**Kick-off: compact pneumatic air cylinder for clean-room handling machines**

Our customer supplies pneumatic units to builders of clean-room handling machines. They want a short-stroke cylinder, driven by air both ways, that arrives ready to bolt on, pipe up and plug in.

**Volume and cost:** 1,000 a year. Aim for 60 euros works cost complete, with at most 5,000 euros of tooling.

**Duty**
- Bore class 32 mm; stroke 10 mm, +1/0.
- 280 N working push at 0.5 MPa; payload 1.5 kg; speed up to 400 mm/s.
- Supply up to 1.0 MPa, proof 1.5 MPa; 10 to 50 °C.
- Some machines guide the load fully. Others only stop it turning, so the cylinder carries the offset.

**Clean room:** wear dust and leakage at the rod must not reach the room. A vent line is available.

**Size, rod in:** 110 long, 70 wide, 80 mm high, with fittings. Mass below 550 g.

**Signal:** on with the rod fully in, off by 5 mm out. 24 V DC, NPN, three-pole plug of 4.5 mm pitch.

**Interfaces**
- Machine wall: parallel to the stroke, 26 mm beside the bore axis, ending short of the tooling. Two M4 screws come through it, 25 mm apart along the stroke and 17.5 mm below the axis.
- Driven tooling: a flat face parallel to the stroke, 27 mm from the axis on the wall's side, turned 18 degrees downward about the bore. Two M5 screws, 16 mm apart, with at least 2 mm adjustment each way along the stroke.
- Builders also use their own fittings, so keep the usual 34 mm square of through holes for M5, an M14 x 1.5 rod end and working ports for R 1/8.
- All three lines are 4 x 2.5 mm hose.

The valve, throttles, filter and guarding belong to the machine. Processes and suppliers are open.

# The design

## What the air must push, and what pushes back

A 32 mm bore has 804 mm² of piston. At 0.5 MPa that gives 402 N out. The next size down, 25 mm, gives 491 × 0.5 = 245 N and misses the 280 N. With a 16 mm rod the return side is 603 mm², or 302 N. At 1.0 MPa both forces double.

The tooling face sets two load cases:

- **Load guided only against turning.** The push acts 27 mm off the axis, and the rod's two bearings carry the moment.
- **Load fully guided.** The force stays on the bore axis, and the wall mounting, 26 mm away, carries the moment.

## Layout choices

| Question | Chosen | Alternative | Why it loses |
|---|---|---|---|
| Closing the bore | Blind bore, one cover | Through bore, two covers | A second cover, gasket and four screws; a second 7.5 mm spigot makes the body 7.5 mm longer |
| Body blank | One extruded profile for tube and cover | Die casting | The die would break the 5,000 euro tooling limit |
| Clean rod | Two seals with a vented space between | Bellows | It breathes room air at every stroke, and the rod must grow by its folded length |
| Rod-in signal | Magnet and sealed switch | Plunger switch | A rubbing contact in the clean room |
| Wall and tooling mounts | Folded sheet | Milled blocks | The wall mount alone starts as about 48 × 48 × 45 mm, nearly all of it chips |

The cost aim settles the second and last rows. Tube and cover, with the cover's spigot, use 73 m of profile a year plus saw cuts, and the rails and port ridge come with it.

## A stroke set by one ring

The piston's rear hub stops on the tube's 4 mm end wall. Going out, a ring in front of the piston meets the cover's nose. That ring is 1.8 mm thick, which gives 10.2 mm of travel, just inside the +1/0 band. It also traps the magnet. The model that follows has no bumper: its stops are metal to metal, and that holds up its release. To stop 1.5 kg from 400 mm/s, each end needs an elastic one; its size and stiffness must be worked out so that the brackets spring back and the stroke stays between 10 and 11 mm.

The rear air hole is 2.5 mm wide and lies beside the end wall. The piston's rear skirt is only 28 mm in diameter, so a 2 mm ring gap stays open there. In its stroke the piston seal crosses neither air hole.

## Carrying the offset

A PTFE-lined bush in the cover and a guide ring at the rear of the piston are 31.9 mm apart, centre to centre, with the rod out. Unguided, each carries 402 × 27 / 31.9 = 340 N. The bush sees 340 / (16 × 8) = 2.7 MPa.

With friction of 0.15 at both bearings, the useful push is 402 / (1 + 2 × 0.15 × 27 / 31.9) = 321 N before seal drag. Against 280 N that leaves 41 N for three seals. The push sets the piston's length: with tube and piston 10 mm shorter the cylinder would weigh about 50 g less, but the push would be 402 / (1 + 2 × 0.15 × 27 / 21.9) = 293 N. That would leave 13 N for the seals, which can easily take more.

The rod's weakest section outside is the 12 mm neck behind the M14 thread: 402 × 27 / 170 mm³ = 64 MPa, or 128 MPa at 1.0 MPa supply. C45 yields at about 305 MPa, so a stall won't bend it. Its fatigue strength isn't shown: the neck's corners are sharp in the model and need radii, then a sum with their notch factor.

## Keeping the rod's dust out of the room

The bush sits between the two rod seals. Its dust, and air that passes the inner seal, collect in a ring space behind the outer seal. A 2 mm drilling takes them to an M5 port and the vent hose. Dust from the outer seal can still ride out on the rod, so cleanliness needs a particle count.

## Holding pressure

The wall around the bore is 2.7 mm under the side rails and 2 mm at the floors of the two ports. At proof pressure the hoop stress there is 1.5 × 16 / 2 = 12 MPa.

Four M3 screws hold the cover, apart from the mounting holes, so the cylinder can be leak-tested before it is mounted. When the piston stops on the cover at 1.0 MPa, each takes 804 / 4 = 201 N; 1.2 N m gives roughly 2,000 N of preload.

The working ports have parallel Rp 1/8 threads, because the wall is too shallow for a taper tap. Reducing bushes bring them to M5 for the hose elbows.

## Two mounts that would bend as plain angles

**At the wall.** A plain 1.52 mm angle, joined over 35 mm, would see 402 × 25.3 / (35 × 1.52² / 6) = about 750 MPa. So plate and cheek both fold up from a floor under the tube, and their open corner is welded.

**At the tooling.** From the nut's edge to the face is 16 mm. A plain plate 30 mm wide and 2.28 mm thick would see 402 × 16 / (30 × 2.28² / 6) = 247 MPa, above the roughly 210 MPa yield of 304. A folded gusset makes it an angle 13.5 mm deep at that line. Two nuts clamp the plate on the rod, so the 18 degrees is simply set at assembly.

## Materials and processes

| Piece | Material | Process | What it asks of the shape |
|---|---|---|---|
| Tube | 6063-T6 | Extruded, sawn, bored, drilled, anodised | Constant outside; bore open at one end |
| Rod cover | 6063-T6 | Same profile, turned, drilled, anodised | Bush seat bored true to the spigot |
| Piston rod | C45 | Turned, flats milled, ground, hard chromed | One plain running diameter |
| Piston, spacer | 6061-T6 | Turned from bar | Round shapes; piston in two chuckings |
| Wall bracket | 304, 1.52 mm | Turret punched, folded, welded | Drawn collars for M4 threads |
| Rod bracket | 304, 2.28 mm | Laser cut, folded, slots milled, welded | Slots near the bend cut after folding |

Aluminium for body and piston serves the mass limit. Seals, bush, guide ring, magnet, switch, fittings and screws are bought.

## Hoses and the switch lead

All hoses and the lead leave the fixed body; nothing flexes with the stroke. Each elbow is aimed before its stud is tightened. By area, the tightest air passage is the elbow's 1.8 mm bore: at 400 mm/s the air moves there at 804 × 400 / 2.54 = 127 m/s.

The switch slides in a side rail and is held by a screw and square nut. I estimate that it comes on 1.5 mm before the rod is home and goes off 2.1 mm out.

## Assembly and service

1. Build the piston on the rod with thread locker, at 8 N m.
2. Fit bush, seals and gasket to the cover, and ease it over the rod.
3. Slide both into the tube, fit four screws and test.
4. Bolt on the welded wall bracket with two M5 screws. Round nuts sit in the tube's rear counterbores.
5. Fit first nut, rod bracket and second nut.
6. Add fittings, switch and plug.

New seals mean removing both brackets and the cover. The gusset leaves no room for a socket, so a nest holds the second nut and a crowfoot locks the first with the rod out.

## Check against the brief

| Target | Verdict |
|---|---|
| Bore 32, stroke 10 +1/0 | Met at nominal sizes: 32 and 10.2 mm; the lengths that make up the stroke may lose 0.2 mm between them. With the bumpers in, to be measured again at 0.5 and 1.0 MPa |
| 280 N push at 0.5 MPa | Guided: 402 N less seal drag. Offset on the rod: 321 N before seal drag, to be tested |
| 1.5 kg at 400 mm/s | Missed for the full payload: stopping it would set the brackets, so throttle to an estimated 100 mm/s until the bumpers are in and a trial with 1.5 kg shows that the brackets spring back |
| 1.0 MPa supply | Open: the first stall may set each bracket by up to 0.05 mm. Thicker sheet or deeper folds must keep both below yield at 804 N, guided and offset, before the test; their mass comes out of the same 20 g as the bumpers |
| 1.5 MPa proof, 10 to 50 °C | To be tested |
| Clean rod | To be tested |
| 110 × 70 × 80 mm | Met: 99 × 59 × 72, with the lead's loop. That leaves 11 mm, but the mass lets the bumpers add 6 mm at most, as each mm of tube and long screws weighs 3.1 g |
| 550 g | As drawn, met by estimate: 530 g. That leaves 20 g for the bumpers, any length they add and the stronger brackets; to be weighed with all of them in |
| Switch points | To be tested |
| 24 V NPN, three-pole plug | Met: NPN switch for 4.5 to 28 V DC, plug of 4.5 mm pitch |
| Wall screws | Met: two M4 threads 25 mm apart, 17.5 mm below the axis, in a face 26 mm beside it; they may reach in 3.3 mm at most |
| Tooling face | Met: 4 mm away from the plate; toward it about 3 mm, where an 8.5 mm screw head inside the flange reaches the fold |
| 34 square, M14 x 1.5, R 1/8, hose | Met: 5.5 mm holes, 20.5 mm of rod thread, Rp 1/8 ports and barbs for the 2.5 mm hose bore; the wall bracket uses two of the four holes, and its screw ends stand 0.5 mm behind the tube |
| 60 euros; 5,000 euros tooling | Not costed; the shared profile, folded sheet and catalogue parts serve it. Prices for the pieces, assembly time and the extrusion die must be added up before release |

design.py (build123d, millimetres) builds the pieces and their assembly, and ends with product, the parts list, where each made piece names the folder of its shop programs. Its other words: bodies: what moves as one, the first standing still; joins: how the copies of a body hold; joints: a tree, each at 0 in the pose drawn; flexible: thin and springy; stops: copies that meet at the end of a range; cables: drawn only; order: each copy with the way it comes from, and how far; show: about six seconds of the product at work; stands: false if it is held, hung or bolted down; mounted: what a wall, door or bench holds; part_of: the larger machine; in_place: wound, tied or threaded where it sits; yearly: how many are made in a year; spec: the ratings, loads, sizes and flows of such a product; drives: what moves each axis; tools: tool points with their payload. Part 1 of 2:

FILE: design.py
"""Clean-room compact air cylinder, bore 32, stroke 10, with brackets, hose elbows and position switch."""
import math

from build123d import *


# ---- Cylinder. Its round pieces lie along their own z; their own y is up.
BORE, STROKE = 32, 10
TRAVEL = STROKE + 0.2  # the stroke's tolerance is +1/0, so the stops stand a little wide
AXIS_HEIGHT = 26
BODY, CORNER_CUT, PROFILE_RADIUS = 45, 3, 0.4
RECESS_WIDTH, RECESS_DEPTH = 23, 3
RIDGE_WIDTH, RIDGE_HEIGHT = 14, 4.5
RIDGE_TOP = BODY / 2 + RIDGE_HEIGHT
RAIL_WIDTH, RAIL_TOP, RAIL_MOUTH, RAIL_LIP = 8, 22, 4.6, 1
SWITCH_MOUTH = 3.3  # the far rail, whose lips hold the switch's nut by 1.1 a side
SLOT_WIDTH, SLOT_DEPTH, SLOT_RADIUS = 5.8, 2.3, 0.25  # T-slot for an M3 square nut
HOLE_SQUARE, HOLE, COUNTERBORE, COUNTERBORE_DEPTH = 34, 5.5, 9.3, 7  # four mounting holes through tube and cover
M5, M5_PITCH, M5_DRILL = 5, 0.8, 4.2  # ISO 261 M5: screws, studs and the relief port
M3, M3_PITCH, M3_DRILL, M3_HOLE = 3, 0.5, 2.5, 3.4  # ISO 261 M3: the cover's and the switch's screws

TUBE_LENGTH = 53
REAR_WALL, LEAD_IN, LEAD_IN_ANGLE = 4, 3, 20
PORTS = (7.5, 42.5)
PIPE, PIPE_PITCH, PIPE_TAPER, PIPE_GAUGE = 9.728, 0.907, 1 / 16, 4  # ISO 7-1 size 1/8: gauge diameter, and how far from the tip it lies
PIPE_DRILL = 8.6  # the ports are ISO 7-1 Rp 1/8, in which an R 1/8 taper wedges; the wall is too shallow for an Rc tap
PORT_MOUTH, PORT_THREAD, PORT_DEPTH = 10.4, 7.4, 9
ORIFICE, ORIFICES = 2.5, (5.5, PORTS[1])  # the rear one lies by the rear wall, behind the wear ring

COVER_LENGTH, RELIEF_PORT = 10, 5
SPIGOT, SPIGOT_LENGTH, NOSE, NOSE_LENGTH = BORE - 0.08, 7.5, 27, 2.5
COVER_REAR = -SPIGOT_LENGTH - NOSE_LENGTH
GASKET_AT, GASKET_GROOVE, GASKET_WIDTH, GASKET_CORD = -5, 29.6, 2, 1.5  # O-ring 29 x 1.5
ROD_CLEARANCE, COVER_MOUTH = 16.5, 18.4  # the wall behind the bush, and the mouths that seals and bush go in by
BUSH_SEAT, BUSH_LENGTH, BUSH_PRESS = 18, 8, 0.05  # ISO 3547 bush; anodising tightens its seat by 0.01
BUSH_AT = -5  # between the rod seals, so that its dust leaves by the relief port
SEAL_GROOVE, SEAL_WIDTH, SEAL_GROOVES = 22, 3, (-9, 6)
RELIEF_AT, RELIEF_HOLE = 4.2, 2  # into the ring space between the bush and the outer seal
RELIEF_THREAD, RELIEF_DEPTH = 7.7, 9
COVER_SCREW_SPAN, COVER_SCREW_LENGTH = (18, 36.6), 12  # four ISO 4762 M3 hold the cover, apart from the mounting holes
COVER_SINK, COVER_SINK_DEPTH, COVER_THREAD, COVER_DRILL_DEPTH = 6, 4, 7, 8.5
LEAD, BREAK = 0.5, 0.3  # lead-in chamfers and broken edges

PISTON, PISTON_LENGTH = BORE - 0.5, 27
STOP_HUB, STOP_HEIGHT, SKIRT, SKIRT_LENGTH = 16, 0.5, 28, 3  # the skirt leaves the rear orifice open
WEAR_AT, WEAR_WIDTH, WEAR_GROOVE = 3.9, 4, 29  # 32 from the bush with the rod out, for the offset load
PISTON_SEAL_AT, PISTON_SEAL_WIDTH, PISTON_SEAL_GROOVE = 18.8, 3, 24
PISTON_RAMP = 1.3  # the piston seal slides on over it
MAGNET, MAGNET_BORE, MAGNET_WIDTH, MAGNET_PLAY = 30, 21, 3, 0.2
PILOT, PILOT_DEPTH, STUB, STUB_PITCH = 10, 5.5, 8, 1
PIN_HOLE, PIN_DEPTH, PIN_CIRCLE = 3.2, 3.5, 22  # for a spanner with 3 mm pins
SPACER = 28
SPACER_WIDTH = TUBE_LENGTH + COVER_REAR - REAR_WALL - PISTON_LENGTH - TRAVEL  # it sets the stroke

ROD_SIZE = 16
ROD = ROD_SIZE - 0.06  # 16 f8 with its chrome
ROD_OUT, ROD_END, ROD_THREAD_LENGTH = 28.5, 23.5, 20.5
ROD_THREAD, ROD_PITCH, ROD_NECK, ROD_RAMP = 14, 1.5, 12, 0.6  # ISO 261 M14 x 1.5
FLATS, FLATS_LENGTH, ROD_TURN = 14, 4, -10
RAMP_ANGLE = 30  # the rod seals' lips ride up the shoulder and out of the flats
FRONT = TUBE_LENGTH + COVER_LENGTH
ROD_AT = REAR_WALL + PISTON_LENGTH + SPACER_WIDTH
ROD_LENGTH = FRONT + ROD_OUT - ROD_END - ROD_AT
PILOT_PIN, PILOT_LENGTH = PILOT - 0.03, 7
STUB_LENGTH, STUB_NECK, STUB_NECK_LENGTH = 18.3, 6.6, 2
PILOT_RING_AT, PILOT_GROOVE, PILOT_GROOVE_WIDTH, PILOT_CORD = -4.5, 7.6, 2, 1.5  # O-ring 7.5 x 1.5
NUT_FLATS, NUT_HEIGHT, NUT_AT, NUT_TURN = 22, 8, 69.5, 4  # JIS B 1181 thin nut M14 x 1.5

# ---- Brackets
# Each is one blank with two folds, whose open corner is welded.
BODY_SHEET, BODY_BEAD = 1.52, 2  # nearest stock sheet, bent at one thickness
CHEEK_GAP, CHEEK_LENGTH, CHEEK_FRONT, CHEEK_REAR, CHEEK_FLAT = 2, 45, 35, 14, 11
CHEEK_THREAD, CHEEK_HOLE_FIRST, CHEEK_HOLE_PITCH, CHEEK_HOLE_HEIGHT = 4, 7, 25, 8.5  # M4, for the machine's screws at 2.8 N m
COLLAR_HEIGHT = 1.5  # drawn toward the tube, for 3 mm of thread; the screws reach in 3.3 at most
PLATE_CUT = 6
PLATE_HOLE, FLOOR_REAR, FLOOR_FAR = 19, 16, 11  # the floor braces the plate against the cheek, under the tube
BRACKET_SCREWS = [(-HOLE_SQUARE / 2, -HOLE_SQUARE / 2), (HOLE_SQUARE / 2, HOLE_SQUARE / 2)]
BRACKET_SCREW_LENGTH = 65  # through cover and tube
ROUND_NUT, ROUND_NUT_HEIGHT, ROUND_NUT_SLOT, ROUND_NUT_SLOT_DEPTH = 9, 4.2, 2, 1.5  # DIN 546 M5, in the rear counterbores

ROD_SHEET, ROD_BEAD = 2.28, 3  # nearest stock sheet, bent at one thickness
BRACKET_AT, BRACKET_TURN = NUT_AT + NUT_HEIGHT, 18
FLANGE_OUT, FLANGE_LENGTH, FLANGE_BOTTOM = 27, 21, -16
EAR_OUT, EAR_TOP, EAR_BOTTOM, EAR_CUT, EAR_HOLE = 12, 15.5, -11.5, 5, 14.2
FLANGE_SLOT_LENGTH, FLANGE_SLOT_WIDTH, FLANGE_SLOT_AT, FLANGE_SLOTS = 13.5, 5.5, 11.8, (6, -10)
GUSSET_START, GUSSET_SHORT, GUSSET_KNEE, GUSSET_LENGTH = 4.5, 7, 13.5, 16
SLIT, SLIT_DEPTH = 0.8, 1.2  # relief where the gusset's fold ends, welded shut

# ---- Catalogue bushes and hose elbows for 4 x 2.5 hose: extend, retract and relief
REDUCER_FLATS, REDUCER_HEAD, REDUCER_STAND = 10, 3.3, 3.9
REDUCER_ENTRY, REDUCER_CONE, REDUCER_THREAD = 5.3, 7.5, 8  # R 1/8, one and a half turns past hand-tight
REDUCER_LENGTH = REDUCER_STAND + REDUCER_ENTRY
REDUCER_TURNS = (-97, -110)
CUBE, CUBE_BALL = 8, 11.2
BANJO_BORE, PASSAGE = 5.3, 1.8
OUTLET, OUTLET_PITCH, OUTLET_NECK, OUTLET_NECK_END, OUTLET_END = 5, 0.5, 4.2, 5.2, 8.5
BARB, BARB_CREST, BARB_AT, BARB_END = 2.5, 3.1, 10.2, 12.2  # for the 2.5 bore of the hose
BARB_NECK, BARB_NECK_LENGTH = 2.7, 0.8
CAP, CAP_LENGTH, CAP_NOSE, CAP_NOSE_LENGTH = 6.5, 7.3, 5.6, 1.1
CAP_THREAD, CAP_BORE_DEPTH, CAP_MOUTH = 5, 6, 4.2
KNURL_STARTS, KNURL_LEAD, KNURL_DEPTH, KNURL_ANGLE = 18, 27, 0.16, 150  # diamond knurl
WASHER, WASHER_BORE, WASHER_THICK = 7.8, 5.1, 0.6
STUD_FLATS, STUD_HEAD = 7, 2.7
STUD_LENGTH, STUD_BORE, CROSS_HOLE = 15.7, 2, 1.5
WAIST, WAIST_FROM, WAIST_TO, STUD_NECK, STUD_NECK_TO = 4.2, 1.6, 6.5, 4, 8
ELBOW_CENTRE = WASHER_THICK + CUBE / 2
ELBOW_TURNS, STUD_TURNS = (12, 38, 35), (-82, -90, -91)

# ---- Catalogue switch on the far rail: x along the tube, z away from it
CASE_LENGTH, CASE_WIDTH, CASE_HEIGHT = 26, 10, 7
TAB_LENGTH, TAB_WIDTH, TAB_THICK, TAB_HOLE = 7.5, 8.8, 1.2, 3.2
TAB_RIB_GAP, TAB_RIB_ROOT, TAB_RIB_TIP = 6.2, 6, 2.6  # a rib each side of the screw's head
KEY_WIDTH, KEY_LENGTH, KEY_DEPTH = SWITCH_MOUTH - 0.2, 1.2, 0.7
SWITCH_SCREW_AT = CASE_LENGTH + TAB_LENGTH / 2
LAMP_AT, LENS, LENS_DEPTH, LEAD_DEPTH = 22, 2, 1.2, 4
# The sensor is set behind the magnet: 3.8 mT with the rod in; it turns on 1.5 from that end and off 2.1 from it.
SENSOR_AT, SENSOR_BEHIND = 10, 4
LEAD_SIZE, LEAD_HEIGHT = 3.4, 2.8
CORE = 1.1
SQUARE_NUT, SQUARE_NUT_THICK = 5.5, 1.8  # DIN 562 M3

# ---- Three-pole plug: silos toward +z, latch toward +x
POLE_PITCH, SILO, SILO_BORE, SILO_LENGTH = 4.5, 4.1, 3.3, 7.5
PLUG_WIDTH, PLUG_HEIGHT = 5.4, 14.4
PLUG_LENGTH, CONTACT_LENGTH = 8, 12
LATCH_WIDTH, LATCH_GAP, LATCH_THICK, LATCH_REACH = 3.4, 1.2, 1.2, 5.5
PLUG_RIB, PLUG_RIB_LENGTH, PLUG_RIB_SPAN = 1.7, 5, 10.8
PLUG_POCKET, PLUG_POCKET_DEPTH, PLUG_POCKET_SPAN = 1, 2, (3.4, 12.6)
CONTACT, CONTACT_BORE, CONTACT_SET_BACK, CONTACT_SLIT, CONTACT_SLIT_LENGTH = 2.3, 1.5, 1.5, 0.3, 3
PLUG_AT, PLUG_DIP, PLUG_LEAN = (31.5, 4, 62.4), 15, 17

BELOW = (Align.CENTER, Align.CENTER, Align.MAX)
ABOVE = (Align.CENTER, Align.CENTER, Align.MIN)


def tan(degrees):
    return math.tan(math.radians(degrees))


def flank(mouth):
    """Corners (x, y, radius) up one side of the extrusion, with its recess and its T-slot rail."""
    half, floor, lip = BODY / 2, BODY / 2 - RECESS_DEPTH, RAIL_TOP - RAIL_LIP
    slot = [(lip - SLOT_DEPTH, SLOT_WIDTH / 2), (lip, SLOT_WIDTH / 2), (lip, mouth / 2)]
    outside = [(RAIL_TOP, mouth / 2), (RAIL_TOP, RAIL_WIDTH / 2), (floor, RAIL_WIDTH / 2), (floor, RECESS_WIDTH / 2),
               (half, RECESS_WIDTH / 2 + RECESS_DEPTH), (half, half - CORNER_CUT), (half - CORNER_CUT, half)]
    upper = [(*p, SLOT_RADIUS) for p in slot] + [(*p, PROFILE_RADIUS) for p in outside]
    return [(x, -y, r) for x, y, r in upper[::-1]] + upper


def body_outline():
    """Corners (x, y, radius) of the extrusion that tube and cover share."""
    # its underside is flat
    ridge = [(RIDGE_WIDTH / 2, BODY / 2), (RIDGE_WIDTH / 2, RIDGE_TOP)]
    top = [(*p, PROFILE_RADIUS) for p in ridge + [(-x, y) for x, y in ridge[::-1]]]
    return flank(SWITCH_MOUTH) + top + [(-x, -y, r) for x, y, r in flank(RAIL_MOUTH)]


def rounded_outline(corners):
    """A face from corners (x, y) or (x, y, radius)."""
    with BuildSketch(mode=Mode.PRIVATE) as sketch:
        Polygon(*[c[:2] for c in corners], align=None)
        for radius in sorted({c[2] for c in corners if len(c) > 2}):
            spots = [Vector(c[:2]) for c in corners if c[2:] == (radius,)]
            fillet([v for v in sketch.vertices() if any((Vector(v) - s).length < 1e-6 for s in spots)], radius)
    return sketch.sketch


def half_section(points):
    """The face that is revolved about z, from (diameter, z) points."""
    with BuildSketch(mode=Mode.PRIVATE) as sketch:
        Polygon(*[(d / 2, z) for d, z in points], align=None)
    return Plane.XZ * sketch.sketch.face()


def ring_section(outside, inside, start, width):
    return half_section([(inside, start), (outside, start), (outside, start + width), (inside, start + width)])


def hexagon(flats):
    with BuildSketch(mode=Mode.PRIVATE) as sketch:
        RegularPolygon(flats / 2, 6, major_radius=False)
    return sketch.sketch


def ridge_face(z):
    """The top of the port ridge, at z along the bore."""
    return Plane(origin=(0, RIDGE_TOP, z), z_dir=(0, 1, 0))


MOUNTING_HOLES = [(i * HOLE_SQUARE / 2, k * HOLE_SQUARE / 2) for i, k in ((-1, -1), (1, -1), (1, 1), (-1, 1))]
COVER_SCREWS = [(i * COVER_SCREW_SPAN[0] / 2, k * COVER_SCREW_SPAN[1] / 2) for i, k in ((-1, -1), (1, -1), (1, 1), (-1, 1))]


def make_tube():
    mouth = BORE + 2 * LEAD_IN * tan(LEAD_IN_ANGLE)
    with BuildPart() as tube:
        extrude(rounded_outline(body_outline()), TUBE_LENGTH, dir=(0, 0, 1))
        revolve(half_section([(0, REAR_WALL), (BORE, REAR_WALL), (BORE, TUBE_LENGTH - LEAD_IN), (mouth, TUBE_LENGTH), (0, TUBE_LENGTH)]),
                Axis.Z, mode=Mode.SUBTRACT)
        with Locations(*MOUNTING_HOLES):
            Cylinder(HOLE / 2, TUBE_LENGTH, align=ABOVE, mode=Mode.SUBTRACT)
            Cylinder(COUNTERBORE / 2, COUNTERBORE_DEPTH, align=ABOVE, mode=Mode.SUBTRACT)
        with Locations(*[(x, y, TUBE_LENGTH) for x, y in COVER_SCREWS]):
            Hole(M3 / 2, COVER_THREAD)
            Hole(M3_DRILL / 2, COVER_DRILL_DEPTH)
        with Locations(*[ridge_face(z) for z in PORTS]):
            Cone(0, PORT_MOUTH / 2, PORT_MOUTH / 2, align=BELOW, mode=Mode.SUBTRACT)
            Cylinder(PIPE / 2, PORT_THREAD, align=BELOW, mode=Mode.SUBTRACT)
            Cylinder(PIPE_DRILL / 2, PORT_DEPTH, align=BELOW, mode=Mode.SUBTRACT)
        with Locations(*[ridge_face(z) for z in ORIFICES]):
            Cylinder(ORIFICE / 2, RIDGE_TOP - BORE / 2 + 1, align=BELOW, mode=Mode.SUBTRACT)
    return tube.part


COVER_OUTSIDE = [(NOSE - 2 * LEAD, COVER_REAR), (NOSE, COVER_REAR + LEAD), (NOSE, -SPIGOT_LENGTH),
                 (SPIGOT - 2 * LEAD, -SPIGOT_LENGTH), (SPIGOT, -SPIGOT_LENGTH + LEAD), (SPIGOT, 0)]
BUSH_END, INNER_HEEL = BUSH_AT + BUSH_LENGTH, SEAL_GROOVES[0] + SEAL_WIDTH
MOUTH_EDGE = COVER_MOUTH + 2 * LEAD * tan(RAMP_ANGLE)
# each bore from its mouth to the wall that backs the inner seal and stops the bush
COVER_REAR_BORE = [(MOUTH_EDGE, COVER_REAR), (COVER_MOUTH, COVER_REAR + LEAD), (COVER_MOUTH, INNER_HEEL), (ROD_CLEARANCE, INNER_HEEL)]
COVER_FRONT_BORE = [(MOUTH_EDGE, COVER_LENGTH), (COVER_MOUTH, COVER_LENGTH - LEAD), (COVER_MOUTH, BUSH_END), (BUSH_SEAT, BUSH_END - LEAD),
                    (BUSH_SEAT, BUSH_AT), (ROD_CLEARANCE, BUSH_AT)]


def make_rod_cover():
    with BuildPart() as cover:
        extrude(rounded_outline(body_outline()), COVER_LENGTH, dir=(0, 0, 1))
        revolve(half_section([(0, COVER_REAR), *COVER_OUTSIDE, (0, 0)]), Axis.Z)
        revolve(half_section([(0, COVER_REAR), *COVER_REAR_BORE, *COVER_FRONT_BORE[::-1], (0, COVER_LENGTH)]), Axis.Z, mode=Mode.SUBTRACT)
        revolve(ring_section(BORE, GASKET_GROOVE, GASKET_AT - GASKET_WIDTH / 2, GASKET_WIDTH), Axis.Z, mode=Mode.SUBTRACT)
        with Locations(*[(0, 0, z) for z in SEAL_GROOVES]):
            Cylinder(SEAL_GROOVE / 2, SEAL_WIDTH, align=ABOVE, mode=Mode.SUBTRACT)
        with Locations(*MOUNTING_HOLES):
            Hole(HOLE / 2)
        with Locations(*[(x, y, COVER_LENGTH) for x, y in COVER_SCREWS]):
            CounterBoreHole(M3_HOLE / 2, COVER_SINK / 2, COVER_SINK_DEPTH)
        with Locations(ridge_face(RELIEF_PORT)):
            Cylinder(M5 / 2, RELIEF_THREAD, align=BELOW, mode=Mode.SUBTRACT)
            Cylinder(M5_DRILL / 2, RELIEF_DEPTH, align=BELOW, mode=Mode.SUBTRACT)
        with Locations(ridge_face(RELIEF_AT)):
            Cylinder(RELIEF_HOLE / 2, RIDGE_TOP - COVER_MOUTH / 2 + 1, align=BELOW, mode=Mode.SUBTRACT)
    return cover.part


MAGNET_HUB, MAGNET_AT = MAGNET_BORE - MAGNET_PLAY, PISTON_LENGTH - MAGNET_WIDTH - MAGNET_PLAY
PISTON_OUTSIDE = [(STOP_HUB, 0), (STOP_HUB, STOP_HEIGHT), (SKIRT - 2 * LEAD, STOP_HEIGHT), (SKIRT, STOP_HEIGHT + LEAD), (SKIRT, SKIRT_LENGTH),
                  (PISTON - 2 * BREAK, SKIRT_LENGTH), (PISTON, SKIRT_LENGTH + BREAK), (PISTON, MAGNET_AT - PISTON_RAMP),
                  (PISTON - 2 * PISTON_RAMP * tan(LEAD_IN_ANGLE), MAGNET_AT), (MAGNET_HUB, MAGNET_AT),
                  (MAGNET_HUB, PISTON_LENGTH - BREAK), (MAGNET_HUB - 2 * BREAK, PISTON_LENGTH)]
PISTON_INSIDE = [(PILOT + 2 * LEAD, PISTON_LENGTH), (PILOT, PISTON_LENGTH - 2 * LEAD), (PILOT, PISTON_LENGTH - PILOT_DEPTH),
                 (STUB, PISTON_LENGTH - PILOT_DEPTH), (STUB, 0)]


def make_piston():
    with BuildPart() as piston:
        revolve(half_section(PISTON_OUTSIDE + PISTON_INSIDE), Axis.Z)
        revolve(ring_section(BORE, PISTON_SEAL_GROOVE, PISTON_SEAL_AT, PISTON_SEAL_WIDTH), Axis.Z, mode=Mode.SUBTRACT)
        revolve(ring_section(BORE, WEAR_GROOVE, WEAR_AT, WEAR_WIDTH), Axis.Z, mode=Mode.SUBTRACT)
        with PolarLocations(PIN_CIRCLE / 2, 2):
            Cylinder(PIN_HOLE / 2, PIN_DEPTH, align=ABOVE, mode=Mode.SUBTRACT)
    return piston.part


def make_magnet_spacer():
    with BuildPart() as spacer:
        Cylinder(SPACER / 2, SPACER_WIDTH, align=ABOVE)
        Hole(PILOT / 2)
        chamfer(spacer.edges().group_by(Axis.Z)[-1], BREAK)
    return spacer.part


ROD_TIP = ROD_LENGTH + ROD_END
ROD_THREAD_AT = ROD_TIP - ROD_THREAD_LENGTH
FLATS_END = ROD_LENGTH - FLATS_LENGTH
ROD_POINT = (ROD_THREAD - ROD_NECK) / 2
STUB_POINT = (STUB - STUB_NECK) / 2
STUB_THREAD_AT = -PILOT_LENGTH - STUB_NECK_LENGTH
ROD_STUB = [(STUB_NECK, -STUB_LENGTH), (STUB, STUB_POINT - STUB_LENGTH), (STUB, STUB_THREAD_AT), (STUB_NECK, STUB_THREAD_AT),
            (STUB_NECK, -PILOT_LENGTH), (PILOT_PIN - 2 * LEAD, -PILOT_LENGTH), (PILOT_PIN, LEAD - PILOT_LENGTH), (PILOT_PIN, 0)]
ROD_SHAFT = [(ROD - 2 * BREAK, 0), (ROD, BREAK), (ROD, ROD_LENGTH - ROD_RAMP / tan(RAMP_ANGLE)), (ROD - 2 * ROD_RAMP, ROD_LENGTH)]
ROD_NOSE = [(ROD_NECK, ROD_LENGTH), (ROD_NECK, ROD_THREAD_AT), (ROD_THREAD, ROD_THREAD_AT), (ROD_THREAD, ROD_TIP - ROD_POINT), (ROD_NECK, ROD_TIP)]


def make_piston_rod():
    with BuildPart() as rod:
        revolve(half_section([(0, -STUB_LENGTH), *ROD_STUB, *ROD_SHAFT, *ROD_NOSE, (0, ROD_TIP)]), Axis.Z)
        revolve(ring_section(PILOT, PILOT_GROOVE, PILOT_RING_AT - PILOT_GROOVE_WIDTH / 2, PILOT_GROOVE_WIDTH), Axis.Z, mode=Mode.SUBTRACT)
        with BuildSketch(Plane.YZ):
            Polygon((FLATS / 2, ROD_LENGTH), (FLATS / 2, FLATS_END), (ROD_SIZE / 2, FLATS_END - (ROD_SIZE - FLATS) / 2 / tan(RAMP_ANGLE)),
                    (ROD_SIZE / 2, ROD_LENGTH), align=None)
            mirror(about=Plane.YZ)
        extrude(amount=ROD_SIZE / 2, both=True, mode=Mode.SUBTRACT)
    return rod.part


def make_rod_bush():
    """Its outside as sold, its bore as pressed in."""
    with BuildPart() as bush:
        Cylinder((BUSH_SEAT + BUSH_PRESS) / 2, BUSH_LENGTH, align=ABOVE)
        Hole((ROD_SIZE + 0.03) / 2)
        chamfer(bush.edges().filter_by(GeomType.CIRCLE), 0.2)
    return bush.part


def make_rod_seal():
    """A solid heel and two lips toward -z, drawn free."""
    length, waist, flare, lip = SEAL_WIDTH - 0.2, 1.4, 0.6, 1.4
    with BuildPart() as seal:
        revolve(half_section([(ROD_SIZE, length), (ROD_SIZE, waist), (ROD_SIZE - flare, 0), (ROD_SIZE - flare + lip, 0),
                              ((ROD_SIZE + SEAL_GROOVE) / 2, waist - 0.2), (SEAL_GROOVE + flare - lip, 0), (SEAL_GROOVE + flare, 0),
                              (SEAL_GROOVE, waist), (SEAL_GROOVE, length)]), Axis.Z)
    return seal.part


def make_piston_seal():
    """A wide foot, recessed flanks that hold grease, and a round crown, drawn free."""
    foot, foot_height, stem, crown = PISTON_SEAL_WIDTH - 0.2, 1.2, 1.8, BORE / 2 + 0.65
    root = PISTON_SEAL_GROOVE / 2
    with BuildPart() as seal:
        with BuildSketch(Plane.XZ):
            with Locations((root + foot_height / 2, 0)):
                Rectangle(foot_height, foot)
            with Locations(((root + crown) / 2, 0)):
                SlotOverall(crown - root - 0.2, stem)
            with Locations((crown - stem / 2, 0)):
                Circle(stem / 2)
        revolve(axis=Axis.Z)
    return seal.part


def make_wear_ring():
    with BuildPart() as ring:
        Cylinder((BORE - 0.08) / 2, WEAR_WIDTH - 0.1, align=ABOVE)
        Hole(WEAR_GROOVE / 2)
        with Locations((0, -BORE / 2, 0)):  # the split
            Box(1, 6, 2 * WEAR_WIDTH, mode=Mode.SUBTRACT)
    return ring.part


def make_magnet():
    with BuildPart() as magnet:
        Cylinder(MAGNET / 2, MAGNET_WIDTH, align=ABOVE)
        Hole(MAGNET_BORE / 2)
    return magnet.part


def make_o_ring(groove, bore, cord):
    with BuildPart() as ring:
        Torus((groove + bore) / 4, cord / 2)
    return ring.part


CAP_HEADS = {M3: (5.5, 2.5), M5: (8.5, 4)}  # ISO 4762: head and key


def make_cap_screw(size, length, knurls=0):
    """Its head plain or with a straight knurl."""
    (head, key), edge, depth = CAP_HEADS[size], size / 10, 0.1
    with BuildPart() as screw:
        Cylinder(head / 2 - (1.2 * depth if knurls else 0), size, align=ABOVE)
        fillet(screw.edges().sort_by(Axis.Z)[-1], edge)
        if knurls:
            with BuildSketch(Plane.XY.offset(0.2)):
                Polygon(*[Vector(head / 2 - depth * (k % 2), 0).rotate(Axis.Z, 180 * k / knurls) for k in range(2 * knurls)], align=None)
            extrude(amount=size - edge - 0.3)
        Cylinder(size / 2, length, align=BELOW)
        chamfer(screw.edges().sort_by(Axis.Z)[0], 0.12 * size)
        extrude(Plane.XY.offset(size) * hexagon(key), -0.55 * size, mode=Mode.SUBTRACT)
    return screw.part


def make_bracket_nut():
    with BuildPart() as nut:
        Cylinder(ROUND_NUT / 2, ROUND_NUT_HEIGHT, align=ABOVE)
        chamfer(nut.edges().filter_by(GeomType.CIRCLE), BREAK)
        Hole(M5 / 2)
        with Locations((0, 0, ROUND_NUT_HEIGHT)):
            Box(ROUND_NUT, ROUND_NUT_SLOT, ROUND_NUT_SLOT_DEPTH, align=BELOW, mode=Mode.SUBTRACT)
    return nut.part


def crowned(flats, height, both=True):
    """The turned outline of a hexagon head with 30 degree chamfers: (diameter, z) upward."""
    face, corners = flats - 0.2, flats / math.cos(math.radians(30)) + 0.1
    drop = (corners - face) / 2 * tan(30)
    return ([(face, 0), (corners, drop)] if both else [(corners, 0)]) + [(corners, height - drop), (face, height)]


def make_rod_nut():
    with BuildPart() as nut:
        extrude(hexagon(NUT_FLATS), NUT_HEIGHT)
        revolve(half_section([(0, 0), *crowned(NUT_FLATS, NUT_HEIGHT), (0, NUT_HEIGHT)]), Axis.Z, mode=Mode.INTERSECT)
        Hole(ROD_THREAD / 2)
    return nut.part


def bend_section(centre, way, thickness):
    """A quarter ring of inner radius one thickness, in the quadrant whose signs way gives."""
    with BuildSketch(mode=Mode.PRIVATE) as sketch:
        with Locations(centre):
            Circle(2 * thickness)
            Circle(thickness, mode=Mode.SUBTRACT)
            Rectangle(3 * thickness, 3 * thickness, align=[Align.MIN if s > 0 else Align.MAX for s in way], mode=Mode.INTERSECT)
    return sketch.sketch


CHEEK_INSIDE = -BODY / 2 - CHEEK_GAP
CHEEK_OUTSIDE, CHEEK_BEND = CHEEK_INSIDE - BODY_SHEET, CHEEK_INSIDE + BODY_SHEET
CHEEK_END, CHEEK_EDGE = BODY_SHEET - CHEEK_LENGTH, BODY_SHEET - BODY_BEAD
CHEEK_TOP, WALL_FOOT = CHEEK_FRONT - AXIS_HEIGHT, 2 * BODY_SHEET - AXIS_HEIGHT
PLATE_EDGE = CHEEK_OUTSIDE + BODY_BEAD
# (x, z) of the floor, (x, y) of the front plate and (z, y) of the cheek
FLOOR_OUTLINE = [(CHEEK_BEND, CHEEK_END), (CHEEK_OUTSIDE + FLOOR_REAR, CHEEK_END), (BODY / 2, BODY_SHEET - FLOOR_FAR), (BODY / 2, -BODY_SHEET),
                 (CHEEK_BEND, -BODY_SHEET)]
PLATE_OUTLINE = [(BODY / 2, WALL_FOOT), (BODY / 2, BODY / 2 - CORNER_CUT), (BODY / 2 - CORNER_CUT, BODY / 2), (PLATE_EDGE + PLATE_CUT, BODY / 2),
                 (PLATE_EDGE, BODY / 2 - PLATE_CUT), (PLATE_EDGE, WALL_FOOT)]
CHEEK_OUTLINE = [(CHEEK_EDGE, WALL_FOOT), (CHEEK_EDGE, CHEEK_TOP), (BODY_SHEET - CHEEK_FLAT, CHEEK_TOP), (CHEEK_END, CHEEK_REAR - AXIS_HEIGHT),
                 (CHEEK_END, WALL_FOOT)]
CHEEK_HOLES = [(CHEEK_END + CHEEK_HOLE_FIRST + k * CHEEK_HOLE_PITCH, CHEEK_HOLE_HEIGHT - AXIS_HEIGHT) for k in range(2)]


def side_plane(x):
    """Its own x is the piece's z, its own y the piece's y; it looks toward -x."""
    return Plane(origin=(x, 0, 0), x_dir=(0, 0, 1), z_dir=(-1, 0, 0))


def level_plane(y):
    """Its own x is the piece's x, its own y the piece's z."""
    return Plane.XZ.offset(-y)


def make_body_bracket():
    with BuildPart() as bracket:
        extrude(level_plane(-AXIS_HEIGHT) * rounded_outline(FLOOR_OUTLINE), BODY_SHEET, dir=(0, 1, 0))
        extrude(side_plane(CHEEK_BEND) * bend_section((-BODY_SHEET, WALL_FOOT), (1, -1), BODY_SHEET), BODY / 2 - CHEEK_BEND, dir=(1, 0, 0))
        extrude(rounded_outline(PLATE_OUTLINE), BODY_SHEET, dir=(0, 0, 1))
        with Locations((0, 0)):
            Hole(PLATE_HOLE / 2)
        with Locations(*BRACKET_SCREWS):
            Hole(HOLE / 2)
        extrude(Plane.XY.offset(CHEEK_END) * bend_section((CHEEK_BEND, WALL_FOOT), (-1, -1), BODY_SHEET), -BODY_SHEET - CHEEK_END, dir=(0, 0, 1))
        extrude(side_plane(CHEEK_INSIDE) * rounded_outline(CHEEK_OUTLINE), BODY_SHEET, dir=(-1, 0, 0))
        with Locations(*[side_plane(CHEEK_INSIDE) * Pos(z, y) for z, y in CHEEK_HOLES]):
            Cylinder((CHEEK_THREAD + BODY_SHEET) / 2, COLLAR_HEIGHT, align=BELOW)
            Hole(CHEEK_THREAD / 2, BODY_SHEET + COLLAR_HEIGHT)
    return bracket.part


FLANGE_BEND, GUSSET_BEND = 2 * ROD_SHEET - FLANGE_OUT, EAR_TOP - 2 * ROD_SHEET
FLANGE_TOP, GUSSET_EDGE = EAR_TOP - ROD_BEAD, ROD_BEAD - FLANGE_OUT
SLIT_OUTLINE = [(SLIT - GUSSET_START, EAR_TOP), *[(x - GUSSET_START, GUSSET_BEND - SLIT_DEPTH, BREAK) for x in (SLIT, 0)]]
# (x, y) of the plate on the rod, (x, z) of the gusset and (z, y) of the slotted flange
EAR_OUTLINE = [(FLANGE_BEND, FLANGE_BOTTOM), (FLANGE_BEND + 2, FLANGE_BOTTOM), (EAR_OUT - EAR_CUT, EAR_BOTTOM, 2), (EAR_OUT, EAR_BOTTOM + EAR_CUT, 2),
               (EAR_OUT, EAR_TOP - EAR_CUT, 2), (EAR_OUT - EAR_CUT, EAR_TOP, 2), *SLIT_OUTLINE, (-GUSSET_START, GUSSET_BEND), (FLANGE_BEND, GUSSET_BEND)]
GUSSET_OUTLINE = [(-GUSSET_START, 2 * ROD_SHEET), (-GUSSET_START, GUSSET_SHORT), (-GUSSET_KNEE, GUSSET_LENGTH), (GUSSET_EDGE, GUSSET_LENGTH),
                  (GUSSET_EDGE, 2 * ROD_SHEET)]
FLANGE_OUTLINE = [(2 * ROD_SHEET, FLANGE_TOP), (FLANGE_LENGTH, FLANGE_TOP, LEAD), (FLANGE_LENGTH, FLANGE_BOTTOM, LEAD), (2 * ROD_SHEET, FLANGE_BOTTOM)]


def make_rod_bracket():
    with BuildPart() as bracket:
        extrude(rounded_outline(EAR_OUTLINE), ROD_SHEET, dir=(0, 0, 1))
        Hole(EAR_HOLE / 2)
        extrude(side_plane(FLANGE_BEND) * bend_section((2 * ROD_SHEET, GUSSET_BEND), (-1, 1), ROD_SHEET), -GUSSET_START - FLANGE_BEND, dir=(1, 0, 0))
        extrude(level_plane(EAR_TOP) * rounded_outline(GUSSET_OUTLINE), ROD_SHEET, dir=(0, -1, 0))
        extrude(level_plane(FLANGE_BOTTOM) * bend_section((FLANGE_BEND, 2 * ROD_SHEET), (-1, -1), ROD_SHEET), GUSSET_BEND - FLANGE_BOTTOM, dir=(0, 1, 0))
        extrude(side_plane(-FLANGE_OUT) * rounded_outline(FLANGE_OUTLINE), ROD_SHEET, dir=(1, 0, 0))
        with BuildSketch(side_plane(-FLANGE_OUT)):
            with Locations(*[(FLANGE_SLOT_AT, y) for y in FLANGE_SLOTS]):
                SlotOverall(FLANGE_SLOT_LENGTH, FLANGE_SLOT_WIDTH)
        extrude(amount=-ROD_SHEET, mode=Mode.SUBTRACT)
    return bracket.part


def make_weld(sheet, bead, length):
    """The filler in a bracket's open corner, along z from its outer tip; it runs out on the edge of the longer wall, which lies along x."""
    bend, end, low = 2 * sheet, length + bead, (Align.MIN, Align.MIN, Align.MIN)
    with BuildPart() as weld:
        with BuildSketch(Plane.XY.offset(bend)):
            Polygon((0, bead), (sheet, bead), (sheet, sheet), (bead, sheet), (bead, 0), (0, 0), align=None)
            with Locations((bead, bead)):
                Circle(bead, mode=Mode.INTERSECT)
        extrude(amount=end - bend)
        with Locations((0, sheet, length)):
            Box(bend, bend, bead, align=low, mode=Mode.SUBTRACT)
        with Locations((0, 0, end)):
            Cylinder(bead, 2 * bend, rotation=(90, 0, 0), mode=Mode.SUBTRACT)
        with BuildPart():  # the blend that closes the corner where the two bends meet
            for lean in map(math.radians, range(0, 90, 17)):
                with BuildSketch(Plane.XY.offset(bend - bend * math.sin(lean))):
                    with Locations((bend, bend)):
                        RectangleRounded(2 * bend * math.cos(lean), 2 * bend * math.cos(lean), bead * math.cos(lean))
            loft()
            with Locations((bend, bend, bend)):
                Sphere(sheet, mode=Mode.SUBTRACT)
            Box(bend, bend, bend, align=low, mode=Mode.INTERSECT)
    return weld.part


def make_slit_weld():
    """The filler that ties the gusset's end to the plate, dressed flush under the nuts."""
    with BuildPart() as weld:
        extrude(rounded_outline([*SLIT_OUTLINE, (-GUSSET_START, EAR_TOP)]), ROD_SHEET, dir=(0, 0, 1))
        extrude(side_plane(-GUSSET_START) * bend_section((2 * ROD_SHEET, GUSSET_BEND), (-1, 1), ROD_SHEET), SLIT, dir=(1, 0, 0))
    return weld.part


def pipe_diameter(z):
    """Of a bush's taper thread, z from under its head."""
    return PIPE + (min(z + REDUCER_LENGTH, REDUCER_CONE) - PIPE_GAUGE) * PIPE_TAPER


def make_reducing_bush():
    point = 0.7
    cone = [(pipe_diameter(z), z) for z in (point - REDUCER_LENGTH, REDUCER_CONE - REDUCER_LENGTH, 0)]
    with BuildPart() as bush:
        extrude(hexagon(REDUCER_FLATS), REDUCER_HEAD)
        revolve(half_section([(0, 0), *crowned(REDUCER_FLATS, REDUCER_HEAD), (0, REDUCER_HEAD)]), Axis.Z, mode=Mode.INTERSECT)
        revolve(half_section([(0, -REDUCER_LENGTH), (cone[0][0] - 2 * point, -REDUCER_LENGTH), *cone, (0, 0)]), Axis.Z)
        Hole(M5_DRILL / 2)
        with Locations((0, 0, REDUCER_HEAD)):
            Hole(M5 / 2, REDUCER_THREAD)
    return bush.part


def make_thread_tape():
    """The wrap above the port, rippled by the thread under it, and the bead that the taper wedges into the port's mouth."""
    crests = int(REDUCER_STAND / PIPE_PITCH)
    bead = (PORT_MOUTH - PIPE) / 2
    inside = [(pipe_diameter(z - REDUCER_STAND), z) for z in (crests * PIPE_PITCH, REDUCER_CONE - REDUCER_ENTRY, -bead - 0.1)]
    ripple = [(pipe_diameter(k * PIPE_PITCH / 2 - REDUCER_STAND) + (0.5 if k % 2 else 0.26), k * PIPE_PITCH / 2) for k in range(1, 2 * crests + 1)]
    with BuildPart() as tape:
        revolve(half_section([*inside, (PORT_MOUTH + 0.3, 0), *ripple]), Axis.Z)
    return tape.part


OUTLET_OUTLINE = [(BARB, BARB_END), (BARB_CREST, BARB_AT + 0.5), (BARB_CREST, BARB_AT), (BARB_NECK, BARB_AT), (BARB_NECK, BARB_AT - BARB_NECK_LENGTH),
                  (BARB_CREST, BARB_AT - BARB_NECK_LENGTH), (BARB_CREST, OUTLET_END), (OUTLET_NECK, OUTLET_END),
                  (OUTLET, OUTLET_END - 0.4), (OUTLET, OUTLET_NECK_END), (OUTLET_NECK, OUTLET_NECK_END), (OUTLET_NECK, CUBE / 2)]


def make_elbow_body():
    """The outlet points along z; the stud passes along y."""
    with BuildPart() as elbow:
        Box(CUBE, CUBE, CUBE)
        Sphere(CUBE_BALL / 2, rotation=(0, 0, 45), mode=Mode.INTERSECT)
        revolve(half_section([(0, BARB_END), *OUTLET_OUTLINE, (0, CUBE / 2)]), Axis.Z)
        Cylinder(BANJO_BORE / 2, CUBE, rotation=(90, 0, 0), mode=Mode.SUBTRACT)
        Cylinder(PASSAGE / 2, BARB_END, align=ABOVE, mode=Mode.SUBTRACT)
    return elbow.part


STUD_SHANK = [(M5 - 2 * LEAD, -STUD_LENGTH), (M5, LEAD - STUD_LENGTH), (M5, -STUD_NECK_TO), (STUD_NECK, -STUD_NECK_TO), (STUD_NECK, -WAIST_TO),
              (WAIST, -WAIST_TO), (WAIST, -WAIST_FROM), (M5, -WAIST_FROM), (M5, 0)]
STUD_BORE_DEPTH = STUD_LENGTH - ELBOW_CENTRE + 1


def make_hollow_stud():
    """Tightened to 1 N m once its elbow is aimed."""
    point = STUD_BORE / 2 / tan(59)
    with BuildPart() as stud:
        extrude(hexagon(STUD_FLATS), STUD_HEAD)
        revolve(half_section([(0, 0), *crowned(STUD_FLATS, STUD_HEAD, both=False), (0, STUD_HEAD)]), Axis.Z, mode=Mode.INTERSECT)
        revolve(half_section([(0, -STUD_LENGTH), *STUD_SHANK, (0, 0)]), Axis.Z)
        revolve(half_section([(0, -STUD_LENGTH), (STUD_BORE, -STUD_LENGTH), (STUD_BORE, STUD_BORE_DEPTH - STUD_LENGTH),
                              (0, STUD_BORE_DEPTH + point - STUD_LENGTH)]), Axis.Z, mode=Mode.SUBTRACT)
        with Locations((0, 0, -ELBOW_CENTRE)):
            Cylinder(CROSS_HOLE / 2, M5, rotation=(90, 0, 0), mode=Mode.SUBTRACT)
    return stud.part


CAP_BORE, KNURL_END = OUTLET - OUTLET_PITCH, CAP_LENGTH - CAP_NOSE_LENGTH
CAP_OUTSIDE = [(CAP - 0.4, 0), (CAP, 0.2), (CAP, KNURL_END - 0.45), (CAP_NOSE, KNURL_END), (CAP_NOSE, CAP_LENGTH - 0.2), (CAP_NOSE - 0.4, CAP_LENGTH)]


def knurl_section():
    """A star across the cap's axis; its valleys are one hand of the knurl's grooves, whose flanks meet just outside the cap's face."""
    root = CAP / 2 - KNURL_DEPTH
    crest = root + KNURL_LEAD / KNURL_STARTS / 2 / tan(KNURL_ANGLE / 2)
    with BuildSketch(mode=Mode.PRIVATE) as sketch:
        Polygon(*[Vector(crest if k % 2 else root, 0).rotate(Axis.Z, 180 * k / KNURL_STARTS) for k in range(2 * KNURL_STARTS)], align=None)
    return sketch.sketch.face()


def make_cap_nut():
    """Diamond knurled; screwed home, its mouth pinches the hose on the barb's crest."""
    run = CAP_LENGTH + 2
    with BuildPart() as cap:
        revolve(half_section([(CAP_MOUTH, 0), *CAP_OUTSIDE, (CAP_MOUTH, CAP_LENGTH)]), Axis.Z)
        for hand in (1, -1):
            start = Pos(0, 0, -1) * Rot(0, 0, -hand * 360 / KNURL_LEAD) * knurl_section()
            add(Solid.extrude_linear_with_rotation(start, (0, 0, -1), (0, 0, run), hand * 360 * run / KNURL_LEAD), mode=Mode.INTERSECT)
        revolve(half_section([(0, 0), (CAP_BORE, 0), (CAP_BORE, CAP_BORE_DEPTH), (0, CAP_BORE_DEPTH + CAP_BORE / 2 / tan(59))]), Axis.Z, mode=Mode.SUBTRACT)
        Cylinder(OUTLET / 2, CAP_THREAD, align=ABOVE, mode=Mode.SUBTRACT)
    return cap.part


def make_elbow_gasket():
    with BuildPart() as gasket:
        Cylinder(WASHER / 2, WASHER_THICK, align=ABOVE)
        fillet(gasket.edges().filter_by(GeomType.CIRCLE), 0.15)
        Hole(WASHER_BORE / 2)
    return gasket.part


def make_switch_case():
    """The sealed switch, with its ribbed screw tab and the two keys that run in the rail's mouth."""
    end = CASE_LENGTH + TAB_LENGTH
    with BuildPart() as case:
        with BuildSketch(Plane.XZ):
            Polygon((CASE_LENGTH - 1, 0), (end, 0), (end, TAB_RIB_TIP), (CASE_LENGTH - 1, TAB_RIB_ROOT), align=None)
        extrude(amount=TAB_WIDTH / 2, both=True)
        with Locations((SWITCH_SCREW_AT, 0, TAB_THICK)):
            Box(TAB_LENGTH, TAB_RIB_GAP, CASE_HEIGHT, align=ABOVE, mode=Mode.SUBTRACT)
            Hole(TAB_HOLE / 2)
        with BuildSketch():
            RectangleRounded(CASE_LENGTH, CASE_WIDTH, 1.5, align=(Align.MIN, Align.CENTER))
        extrude(amount=CASE_HEIGHT)
        fillet(case.edges().group_by(Axis.Z)[-1], 0.8)
        with Locations((end - KEY_LENGTH / 2, 0), (SENSOR_AT, 0)):
            Box(KEY_LENGTH, KEY_WIDTH, KEY_DEPTH, align=BELOW)
        with Locations((LAMP_AT, 0, CASE_HEIGHT)):
            Hole(LENS / 2, LENS_DEPTH)
        with Locations(Plane.YZ * Pos(0, LEAD_HEIGHT)):
            Hole(LEAD_SIZE / 2, LEAD_DEPTH)
    return case.part


def make_lamp_lens():
    with BuildPart() as lens:
        Cylinder(LENS / 2 + 0.3, 0.4, align=ABOVE)
        fillet(lens.edges().sort_by(Axis.Z)[-1], 0.3)
        Cylinder(LENS / 2, LENS_DEPTH, align=BELOW)
    return lens.part


def make_switch_screw():
    """ISO 7045 M3 x 4."""
    with BuildPart() as screw:
        Cylinder(2.8, 2.4, align=ABOVE)
        fillet(screw.edges().sort_by(Axis.Z)[-1], 1.2)
        Cylinder(M3 / 2, 4, align=BELOW)
        with BuildSketch(Plane.XY.offset(2.4)):
            Rectangle(3, 0.7)
            Rectangle(0.7, 3)
        extrude(amount=-1.4, mode=Mode.SUBTRACT)
    return screw.part


def make_square_nut():
    with BuildPart() as nut:
        Box(SQUARE_NUT, SQUARE_NUT, SQUARE_NUT_THICK, align=BELOW)
        Hole(M3 / 2)
    return nut.part


POLES = [(0, k * POLE_PITCH) for k in (1, 0, -1)]  # brown, blue, black


def make_plug():
    side = PLUG_WIDTH / 2
    under, over = side + LATCH_GAP, side + LATCH_GAP + LATCH_THICK
    with BuildPart() as plug:
        with BuildSketch():
            RectangleRounded(PLUG_WIDTH, PLUG_HEIGHT, 0.8)
        extrude(amount=-PLUG_LENGTH)
        with GridLocations(*PLUG_POCKET_SPAN, 2, 2):
            Box(PLUG_POCKET, PLUG_POCKET, PLUG_POCKET_DEPTH, align=BELOW, mode=Mode.SUBTRACT)
        with BuildSketch():
            with Locations(POLES[0]):  # the square silo keys the plug
                RectangleRounded(SILO, SILO, 0.8)
            with Locations(*POLES[1:]):
                Circle(SILO / 2)
        extrude(amount=SILO_LENGTH)
        with Locations(*POLES):
            Hole(CONTACT / 2)
        with Locations(*[(x, y, SILO_LENGTH) for x, y in POLES]):
            Hole(SILO_BORE / 2, SILO_LENGTH / 2)
        with BuildSketch(Plane.XZ):  # latch: post, thumb pad, arm and hook
            Polygon((side, -1.5), (side, -3.5), (under, -3.5), (under + 0.4, -PLUG_LENGTH), (over + 0.6, -PLUG_LENGTH), (over, -2),
                    (over, LATCH_REACH - 0.7), (over - 0.4, LATCH_REACH), (under, LATCH_REACH), (side, LATCH_REACH - 1.5),
                    (side, LATCH_REACH - 2), (under, LATCH_REACH - 2), (under, -1.5), align=None)
        extrude(amount=LATCH_WIDTH / 2, both=True)
        with Locations((side + 0.7, 0)):  # keying ribs
            with GridLocations(0, PLUG_RIB_SPAN, 1, 2):
                Box(PLUG_RIB, PLUG_RIB, PLUG_RIB_LENGTH, align=BELOW)
    return plug.part


def make_socket_contact():
    with BuildPart() as contact:
        Cylinder(CONTACT / 2, CONTACT_LENGTH, align=BELOW)
        Hole(CONTACT_BORE / 2)
        Box(CONTACT_SLIT, CONTACT, CONTACT_SLIT_LENGTH, align=BELOW, mode=Mode.SUBTRACT)
    return contact.part


def on_bore(x, turn=0):
    """z along the bore and y up, x from the tube's rear face."""
    return Location(Plane(origin=(x, 0, AXIS_HEIGHT), x_dir=(0, 1, 0), z_dir=(1, 0, 0))) * Rot(0, 0, turn)


def upright(x, z, turn=0):
    return Location((x, 0, z), (0, 0, turn))


def spot(place, *point):
    return [round(v, 3) for v in (place * Pos(*point)).position]


def way(place, *direction):
    return [round(b - a, 3) for a, b in zip(spot(place, 0, 0, 0), spot(place, *direction))]

TOP = AXIS_HEIGHT + RIDGE_TOP
REDUCER_AT = TOP + REDUCER_STAND
SEATS = [(x, REDUCER_AT + REDUCER_HEAD) for x in PORTS] + [(TUBE_LENGTH + RELIEF_PORT, TOP)]  # extend, retract, relief
ELBOWS = [upright(x, z + ELBOW_CENTRE, turn) * Location(Plane.YZ) for (x, z), turn in zip(SEATS, ELBOW_TURNS)]
BRACKET = on_bore(BRACKET_AT, BRACKET_TURN)
BODY_CORNER = on_bore(FRONT) * Plane(origin=(CHEEK_OUTSIDE, -AXIS_HEIGHT, BODY_SHEET), x_dir=(1, 0, 0), z_dir=(0, 1, 0)).location
ROD_CORNER = BRACKET * Pos(-FLANGE_OUT, EAR_TOP) * Rot(0, 0, -90)
CASE_AT = REAR_WALL + MAGNET_AT + MAGNET_WIDTH / 2 - SENSOR_BEHIND - SENSOR_AT
SWITCH = Location(Plane(origin=(CASE_AT, RAIL_TOP, AXIS_HEIGHT), x_dir=(1, 0, 0), z_dir=(0, 1, 0)))
PLUG = Pos(PLUG_AT) * Rot(90 - PLUG_DIP, 0, 0) * Rot(0, 0, -PLUG_LEAN)

if __name__ == "__main__":
    rod_seal, rod_nut, gasket = make_rod_seal(), make_rod_nut(), make_elbow_gasket()
    cover_screw, bracket_screw = make_cap_screw(M3, COVER_SCREW_LENGTH), make_cap_screw(M5, BRACKET_SCREW_LENGTH, knurls=36)
    reducer, tape, elbow, stud, cap = make_reducing_bush(), make_thread_tape(), make_elbow_body(), make_hollow_stud(), make_cap_nut()
    bracket_nut, contact = make_bracket_nut(), make_socket_contact()
    assembly = Compound(children=[
        on_bore(0) * make_tube(),  # Tube-1
        on_bore(TUBE_LENGTH) * make_rod_cover(),  # Rod cover-1
        on_bore(TUBE_LENGTH + BUSH_AT) * make_rod_bush(),  # Rod bush-1
        *[on_bore(TUBE_LENGTH + z + 0.2) * rod_seal for z in SEAL_GROOVES],  # Rod seal
        on_bore(TUBE_LENGTH + GASKET_AT) * make_o_ring(GASKET_GROOVE, BORE, GASKET_CORD),  # Tube gasket-1
        *[on_bore(FRONT - COVER_SINK_DEPTH) * Pos(x, y) * cover_screw for x, y in COVER_SCREWS],  # Cover screw
        on_bore(ROD_AT, ROD_TURN) * make_piston_rod(),  # Piston rod-1
        on_bore(REAR_WALL) * make_piston(),  # Piston-1
        on_bore(ROD_AT + PILOT_RING_AT) * make_o_ring(PILOT_GROOVE, PILOT, PILOT_CORD),  # Piston gasket-1
        on_bore(REAR_WALL + PISTON_SEAL_AT + PISTON_SEAL_WIDTH / 2) * make_piston_seal(),  # Piston seal-1
        on_bore(REAR_WALL + WEAR_AT + 0.05) * make_wear_ring(),  # Wear ring-1
        on_bore(REAR_WALL + MAGNET_AT) * make_magnet(),  # Magnet-1
        on_bore(REAR_WALL + PISTON_LENGTH) * make_magnet_spacer(),  # Magnet spacer-1
        on_bore(FRONT) * make_body_bracket(),  # Body bracket-1
        BODY_CORNER * make_weld(BODY_SHEET, BODY_BEAD, CHEEK_FRONT),  # Body bracket weld-1
        *[on_bore(FRONT + BODY_SHEET) * Pos(x, y) * bracket_screw for x, y in BRACKET_SCREWS],  # Bracket screw
        *[on_bore(COUNTERBORE_DEPTH) * Pos(x, y) * Rot(180, 0, 0) * bracket_nut for x, y in BRACKET_SCREWS],  # Bracket nut
        *[on_bore(x, NUT_TURN) * rod_nut for x in (NUT_AT, BRACKET_AT + ROD_SHEET)],  # Rod nut
        BRACKET * make_rod_bracket(),  # Rod bracket-1
        ROD_CORNER * make_weld(ROD_SHEET, ROD_BEAD, GUSSET_LENGTH),  # Rod bracket weld-1
        BRACKET * make_slit_weld(),  # Slit weld-1
        *[upright(x, REDUCER_AT, turn) * reducer for x, turn in zip(PORTS, REDUCER_TURNS)],  # Reducing bush
        *[upright(x, TOP) * tape for x in PORTS],  # Thread tape
        *[place * elbow for place in ELBOWS],  # Elbow body
        *[place * Pos(0, 0, CUBE / 2) * cap for place in ELBOWS],  # Cap nut
        *[upright(x, z + 2 * ELBOW_CENTRE, turn) * stud for (x, z), turn in zip(SEATS, STUD_TURNS)],  # Hollow stud
        *[upright(x, z + rise) * gasket for x, z in SEATS for rise in (0, WASHER_THICK + CUBE)],  # Elbow gasket
        SWITCH * make_switch_case(),  # Switch case-1
        SWITCH * Pos(LAMP_AT, 0, CASE_HEIGHT) * make_lamp_lens(),  # Lamp lens-1
        SWITCH * Pos(SWITCH_SCREW_AT, 0, TAB_THICK) * make_switch_screw(),  # Switch screw-1
        SWITCH * Pos(SWITCH_SCREW_AT, 0, -RAIL_LIP) * make_square_nut(),  # Square nut-1
        PLUG * make_plug(),  # Plug-1
        *[PLUG * Pos(x, y, SILO_LENGTH - CONTACT_SET_BACK) * contact for x, y in POLES],  # Socket contact
    ])


def thread(male, d, pitch, start, end):
    """A thread on a piece's z axis, or between two points."""
    start, end = ([0, 0, p] if isinstance(p, (int, float)) else list(p) for p in (start, end))
    return {"male": male, "d": d, "pitch": pitch, "from": start, "to": end}


def made(folder, material, finish, *threads):
    return {"folder": folder, "material": material, "finish": finish, **({"threads": list(threads)} if threads else {})}


def bought(name, material, finish, grams, *threads):
    return {"bought": name, "material": material, "finish": finish, "grams": grams, **({"threads": list(threads)} if threads else {})}


def copies(piece, *numbers):
    return [f"{piece}-{n}" for n in numbers]


def put(names, direction, travel):
    return {"put": [names] if isinstance(names, str) else names, "from": direction, "travel": travel}


AHEAD, BEHIND, UP, FAR = [1, 0, 0], [-1, 0, 0], [0, 0, 1], [0, 1, 0]


def elbow_steps(n):
    """The cap goes on the body, and the stud with both gaskets through it."""
    return [{"group": f"elbow {n}", "steps": [
        {"put": [f"Elbow body-{n}"]}, put(f"Cap nut-{n}", way(ELBOWS[n - 1], 0, 0, 1), 10),
        put(f"Elbow gasket-{2 * n}", UP, 5), put(f"Hollow stud-{n}", UP, 16), put(f"Elbow gasket-{2 * n - 1}", [0, 0, -1], 8)]},
        put(f"@elbow {n}", UP, 15)]


LEAD_BEND = 3 * LEAD_SIZE + 0.5
LOOP = [spot(SWITCH, -1 - LEAD_BEND * math.sin(a), -LEAD_BEND * (1 - math.cos(a)), LEAD_HEIGHT) for a in map(math.radians, (0, 90, 135))]
SLOPE = [0.707, 0, 0.707]


def core(k, finish, *bends):
    """One core from the stripped end of the lead to its contact."""
    x, y = POLES[k]
    start = Vector(LOOP[-1]) + Vector(0, CORE * (1 - k), 0)
    return {"d": CORE, "finish": finish, "through": [
        ["frame", list(start), SLOPE], *[["frame", list(p), list(d)] for p, d in bends],
        ["frame", spot(PLUG, x, y, -PLUG_LENGTH - 0.5), way(PLUG, 0, 0, 1)], ["frame", spot(PLUG, x, y, 3 - PLUG_LENGTH), way(PLUG, 0, 0, 1)]]}


ELBOW_NAME = "banjo hose elbow M5 for 4 x 2.5 hose, with hollow stud and cap nut, 1.5 MPa"
SWITCH_NAME = "solid-state cylinder switch for a rail, potted, with lamp and 3-core lead, NPN, 4.5 to 28 V DC, 40 mA, 2.6 mT"
PLUG_NAME = "3-pole plug connector with crimp socket contacts, 4.5 pitch, 300 V 3 A"
TOOL_POINT = spot(BRACKET, -FLANGE_OUT, sum(FLANGE_SLOTS) / 2, FLANGE_SLOT_AT)
BARB_TIPS = [spot(place, 0, 0, BARB_END - 2) for place in ELBOWS]

product = {
    "name": "Clean-room compact air cylinder, bore 32, stroke 10",
    "yearly": 1000,
    "part_of": "clean-room handling machine",
    "stands": False,
    "mounted": ["Body bracket-1"],
    "pieces": {
        "Tube": made("tube", "aluminium 6063-T6", "anodised aluminium",
                     *[thread(False, PIPE, PIPE_PITCH, (0, RIDGE_TOP, z), (0, RIDGE_TOP - PORT_THREAD, z)) for z in PORTS],
                     *[thread(False, M3, M3_PITCH, (x, y, TUBE_LENGTH), (x, y, TUBE_LENGTH - COVER_THREAD)) for x, y in COVER_SCREWS]),
        "Rod cover": made("rod_cover", "aluminium 6063-T6", "black anodised",
                          thread(False, M5, M5_PITCH, (0, RIDGE_TOP, RELIEF_PORT), (0, RIDGE_TOP - RELIEF_THREAD, RELIEF_PORT))),
        "Piston rod": made("piston_rod", "steel C45", "chrome", thread(True, ROD_THREAD, ROD_PITCH, ROD_THREAD_AT, ROD_TIP),
                           thread(True, STUB, STUB_PITCH, STUB_THREAD_AT, -STUB_LENGTH)),
        "Piston": made("piston", "aluminium 6061-T6", "aluminium", thread(False, STUB, STUB_PITCH, 0, PISTON_LENGTH - PILOT_DEPTH)),
        "Magnet spacer": made("magnet_spacer", "aluminium 6061-T6", "aluminium"),
        "Body bracket": made("body_bracket", "stainless steel 304", "stainless steel"),
        "Rod bracket": made("rod_bracket", "stainless steel 304", "stainless steel"),
        # The welds are drawn as laid.
        "Body bracket weld": bought("TIG filler rod ER308L 1.2", "stainless steel 304", "stainless steel", 0.9),
        "Rod bracket weld": bought("TIG filler rod ER308L 1.6", "stainless steel 304", "stainless steel", 1),
        "Slit weld": bought("TIG filler rod ER308L 1.0", "stainless steel 304", "stainless steel", 0.1),
        "Reducing bush": bought("reducing bush R 1/8 to M5, ISO 7-1 taper thread", "brass C360", "nickel", 5.8,
                                thread(True, PIPE, PIPE_PITCH, REDUCER_CONE - REDUCER_LENGTH, -REDUCER_LENGTH),
                                thread(False, M5, M5_PITCH, REDUCER_HEAD, REDUCER_HEAD - REDUCER_THREAD)),
        "Elbow body": bought(ELBOW_NAME, "brass C360", "nickel", 3.3, thread(True, OUTLET, OUTLET_PITCH, OUTLET_NECK_END, OUTLET_END)),
        "Hollow stud": bought(ELBOW_NAME, "brass C360", "nickel", 2.9, thread(True, M5, M5_PITCH, -STUD_NECK_TO, -STUD_LENGTH)),
        "Cap nut": bought(ELBOW_NAME, "brass C360", "nickel", 0.8, thread(False, OUTLET, OUTLET_PITCH, 0, CAP_THREAD)),
        "Switch case": bought(SWITCH_NAME, "PBT-GF30", "black plastic", 3),
        "Lamp lens": bought(SWITCH_NAME, "PC", "#c0281e plastic", 0.01),
        "Rod bush": bought("wrapped bronze plain bearing bush 16 x 18 x 8, PTFE lined, ISO 3547", "phosphor bronze", "bronze", 3.6),
        "Rod seal": bought("pneumatic rod seal, U-cup 16 x 22 x 2.8, NBR", "rubber NBR", "black rubber", 0.5),
        "Piston seal": bought("pneumatic piston seal 32 x 24 x 2.8, NBR", "rubber NBR", "black rubber", 1),
        "Tube gasket": {"bought": "ORING 29x1.5", "material": "rubber NBR"},
        "Piston gasket": {"bought": "ORING 7.5x1.5", "material": "rubber NBR"},
        "Wear ring": {**bought("split piston guide ring 32 x 29 x 4", "acetal (POM)", "white plastic", 0.8), "flexible": True},
        "Magnet": bought("bonded ring magnet 30 x 21 x 3, axial", "bonded NdFeB", "dark grey plastic", 6),
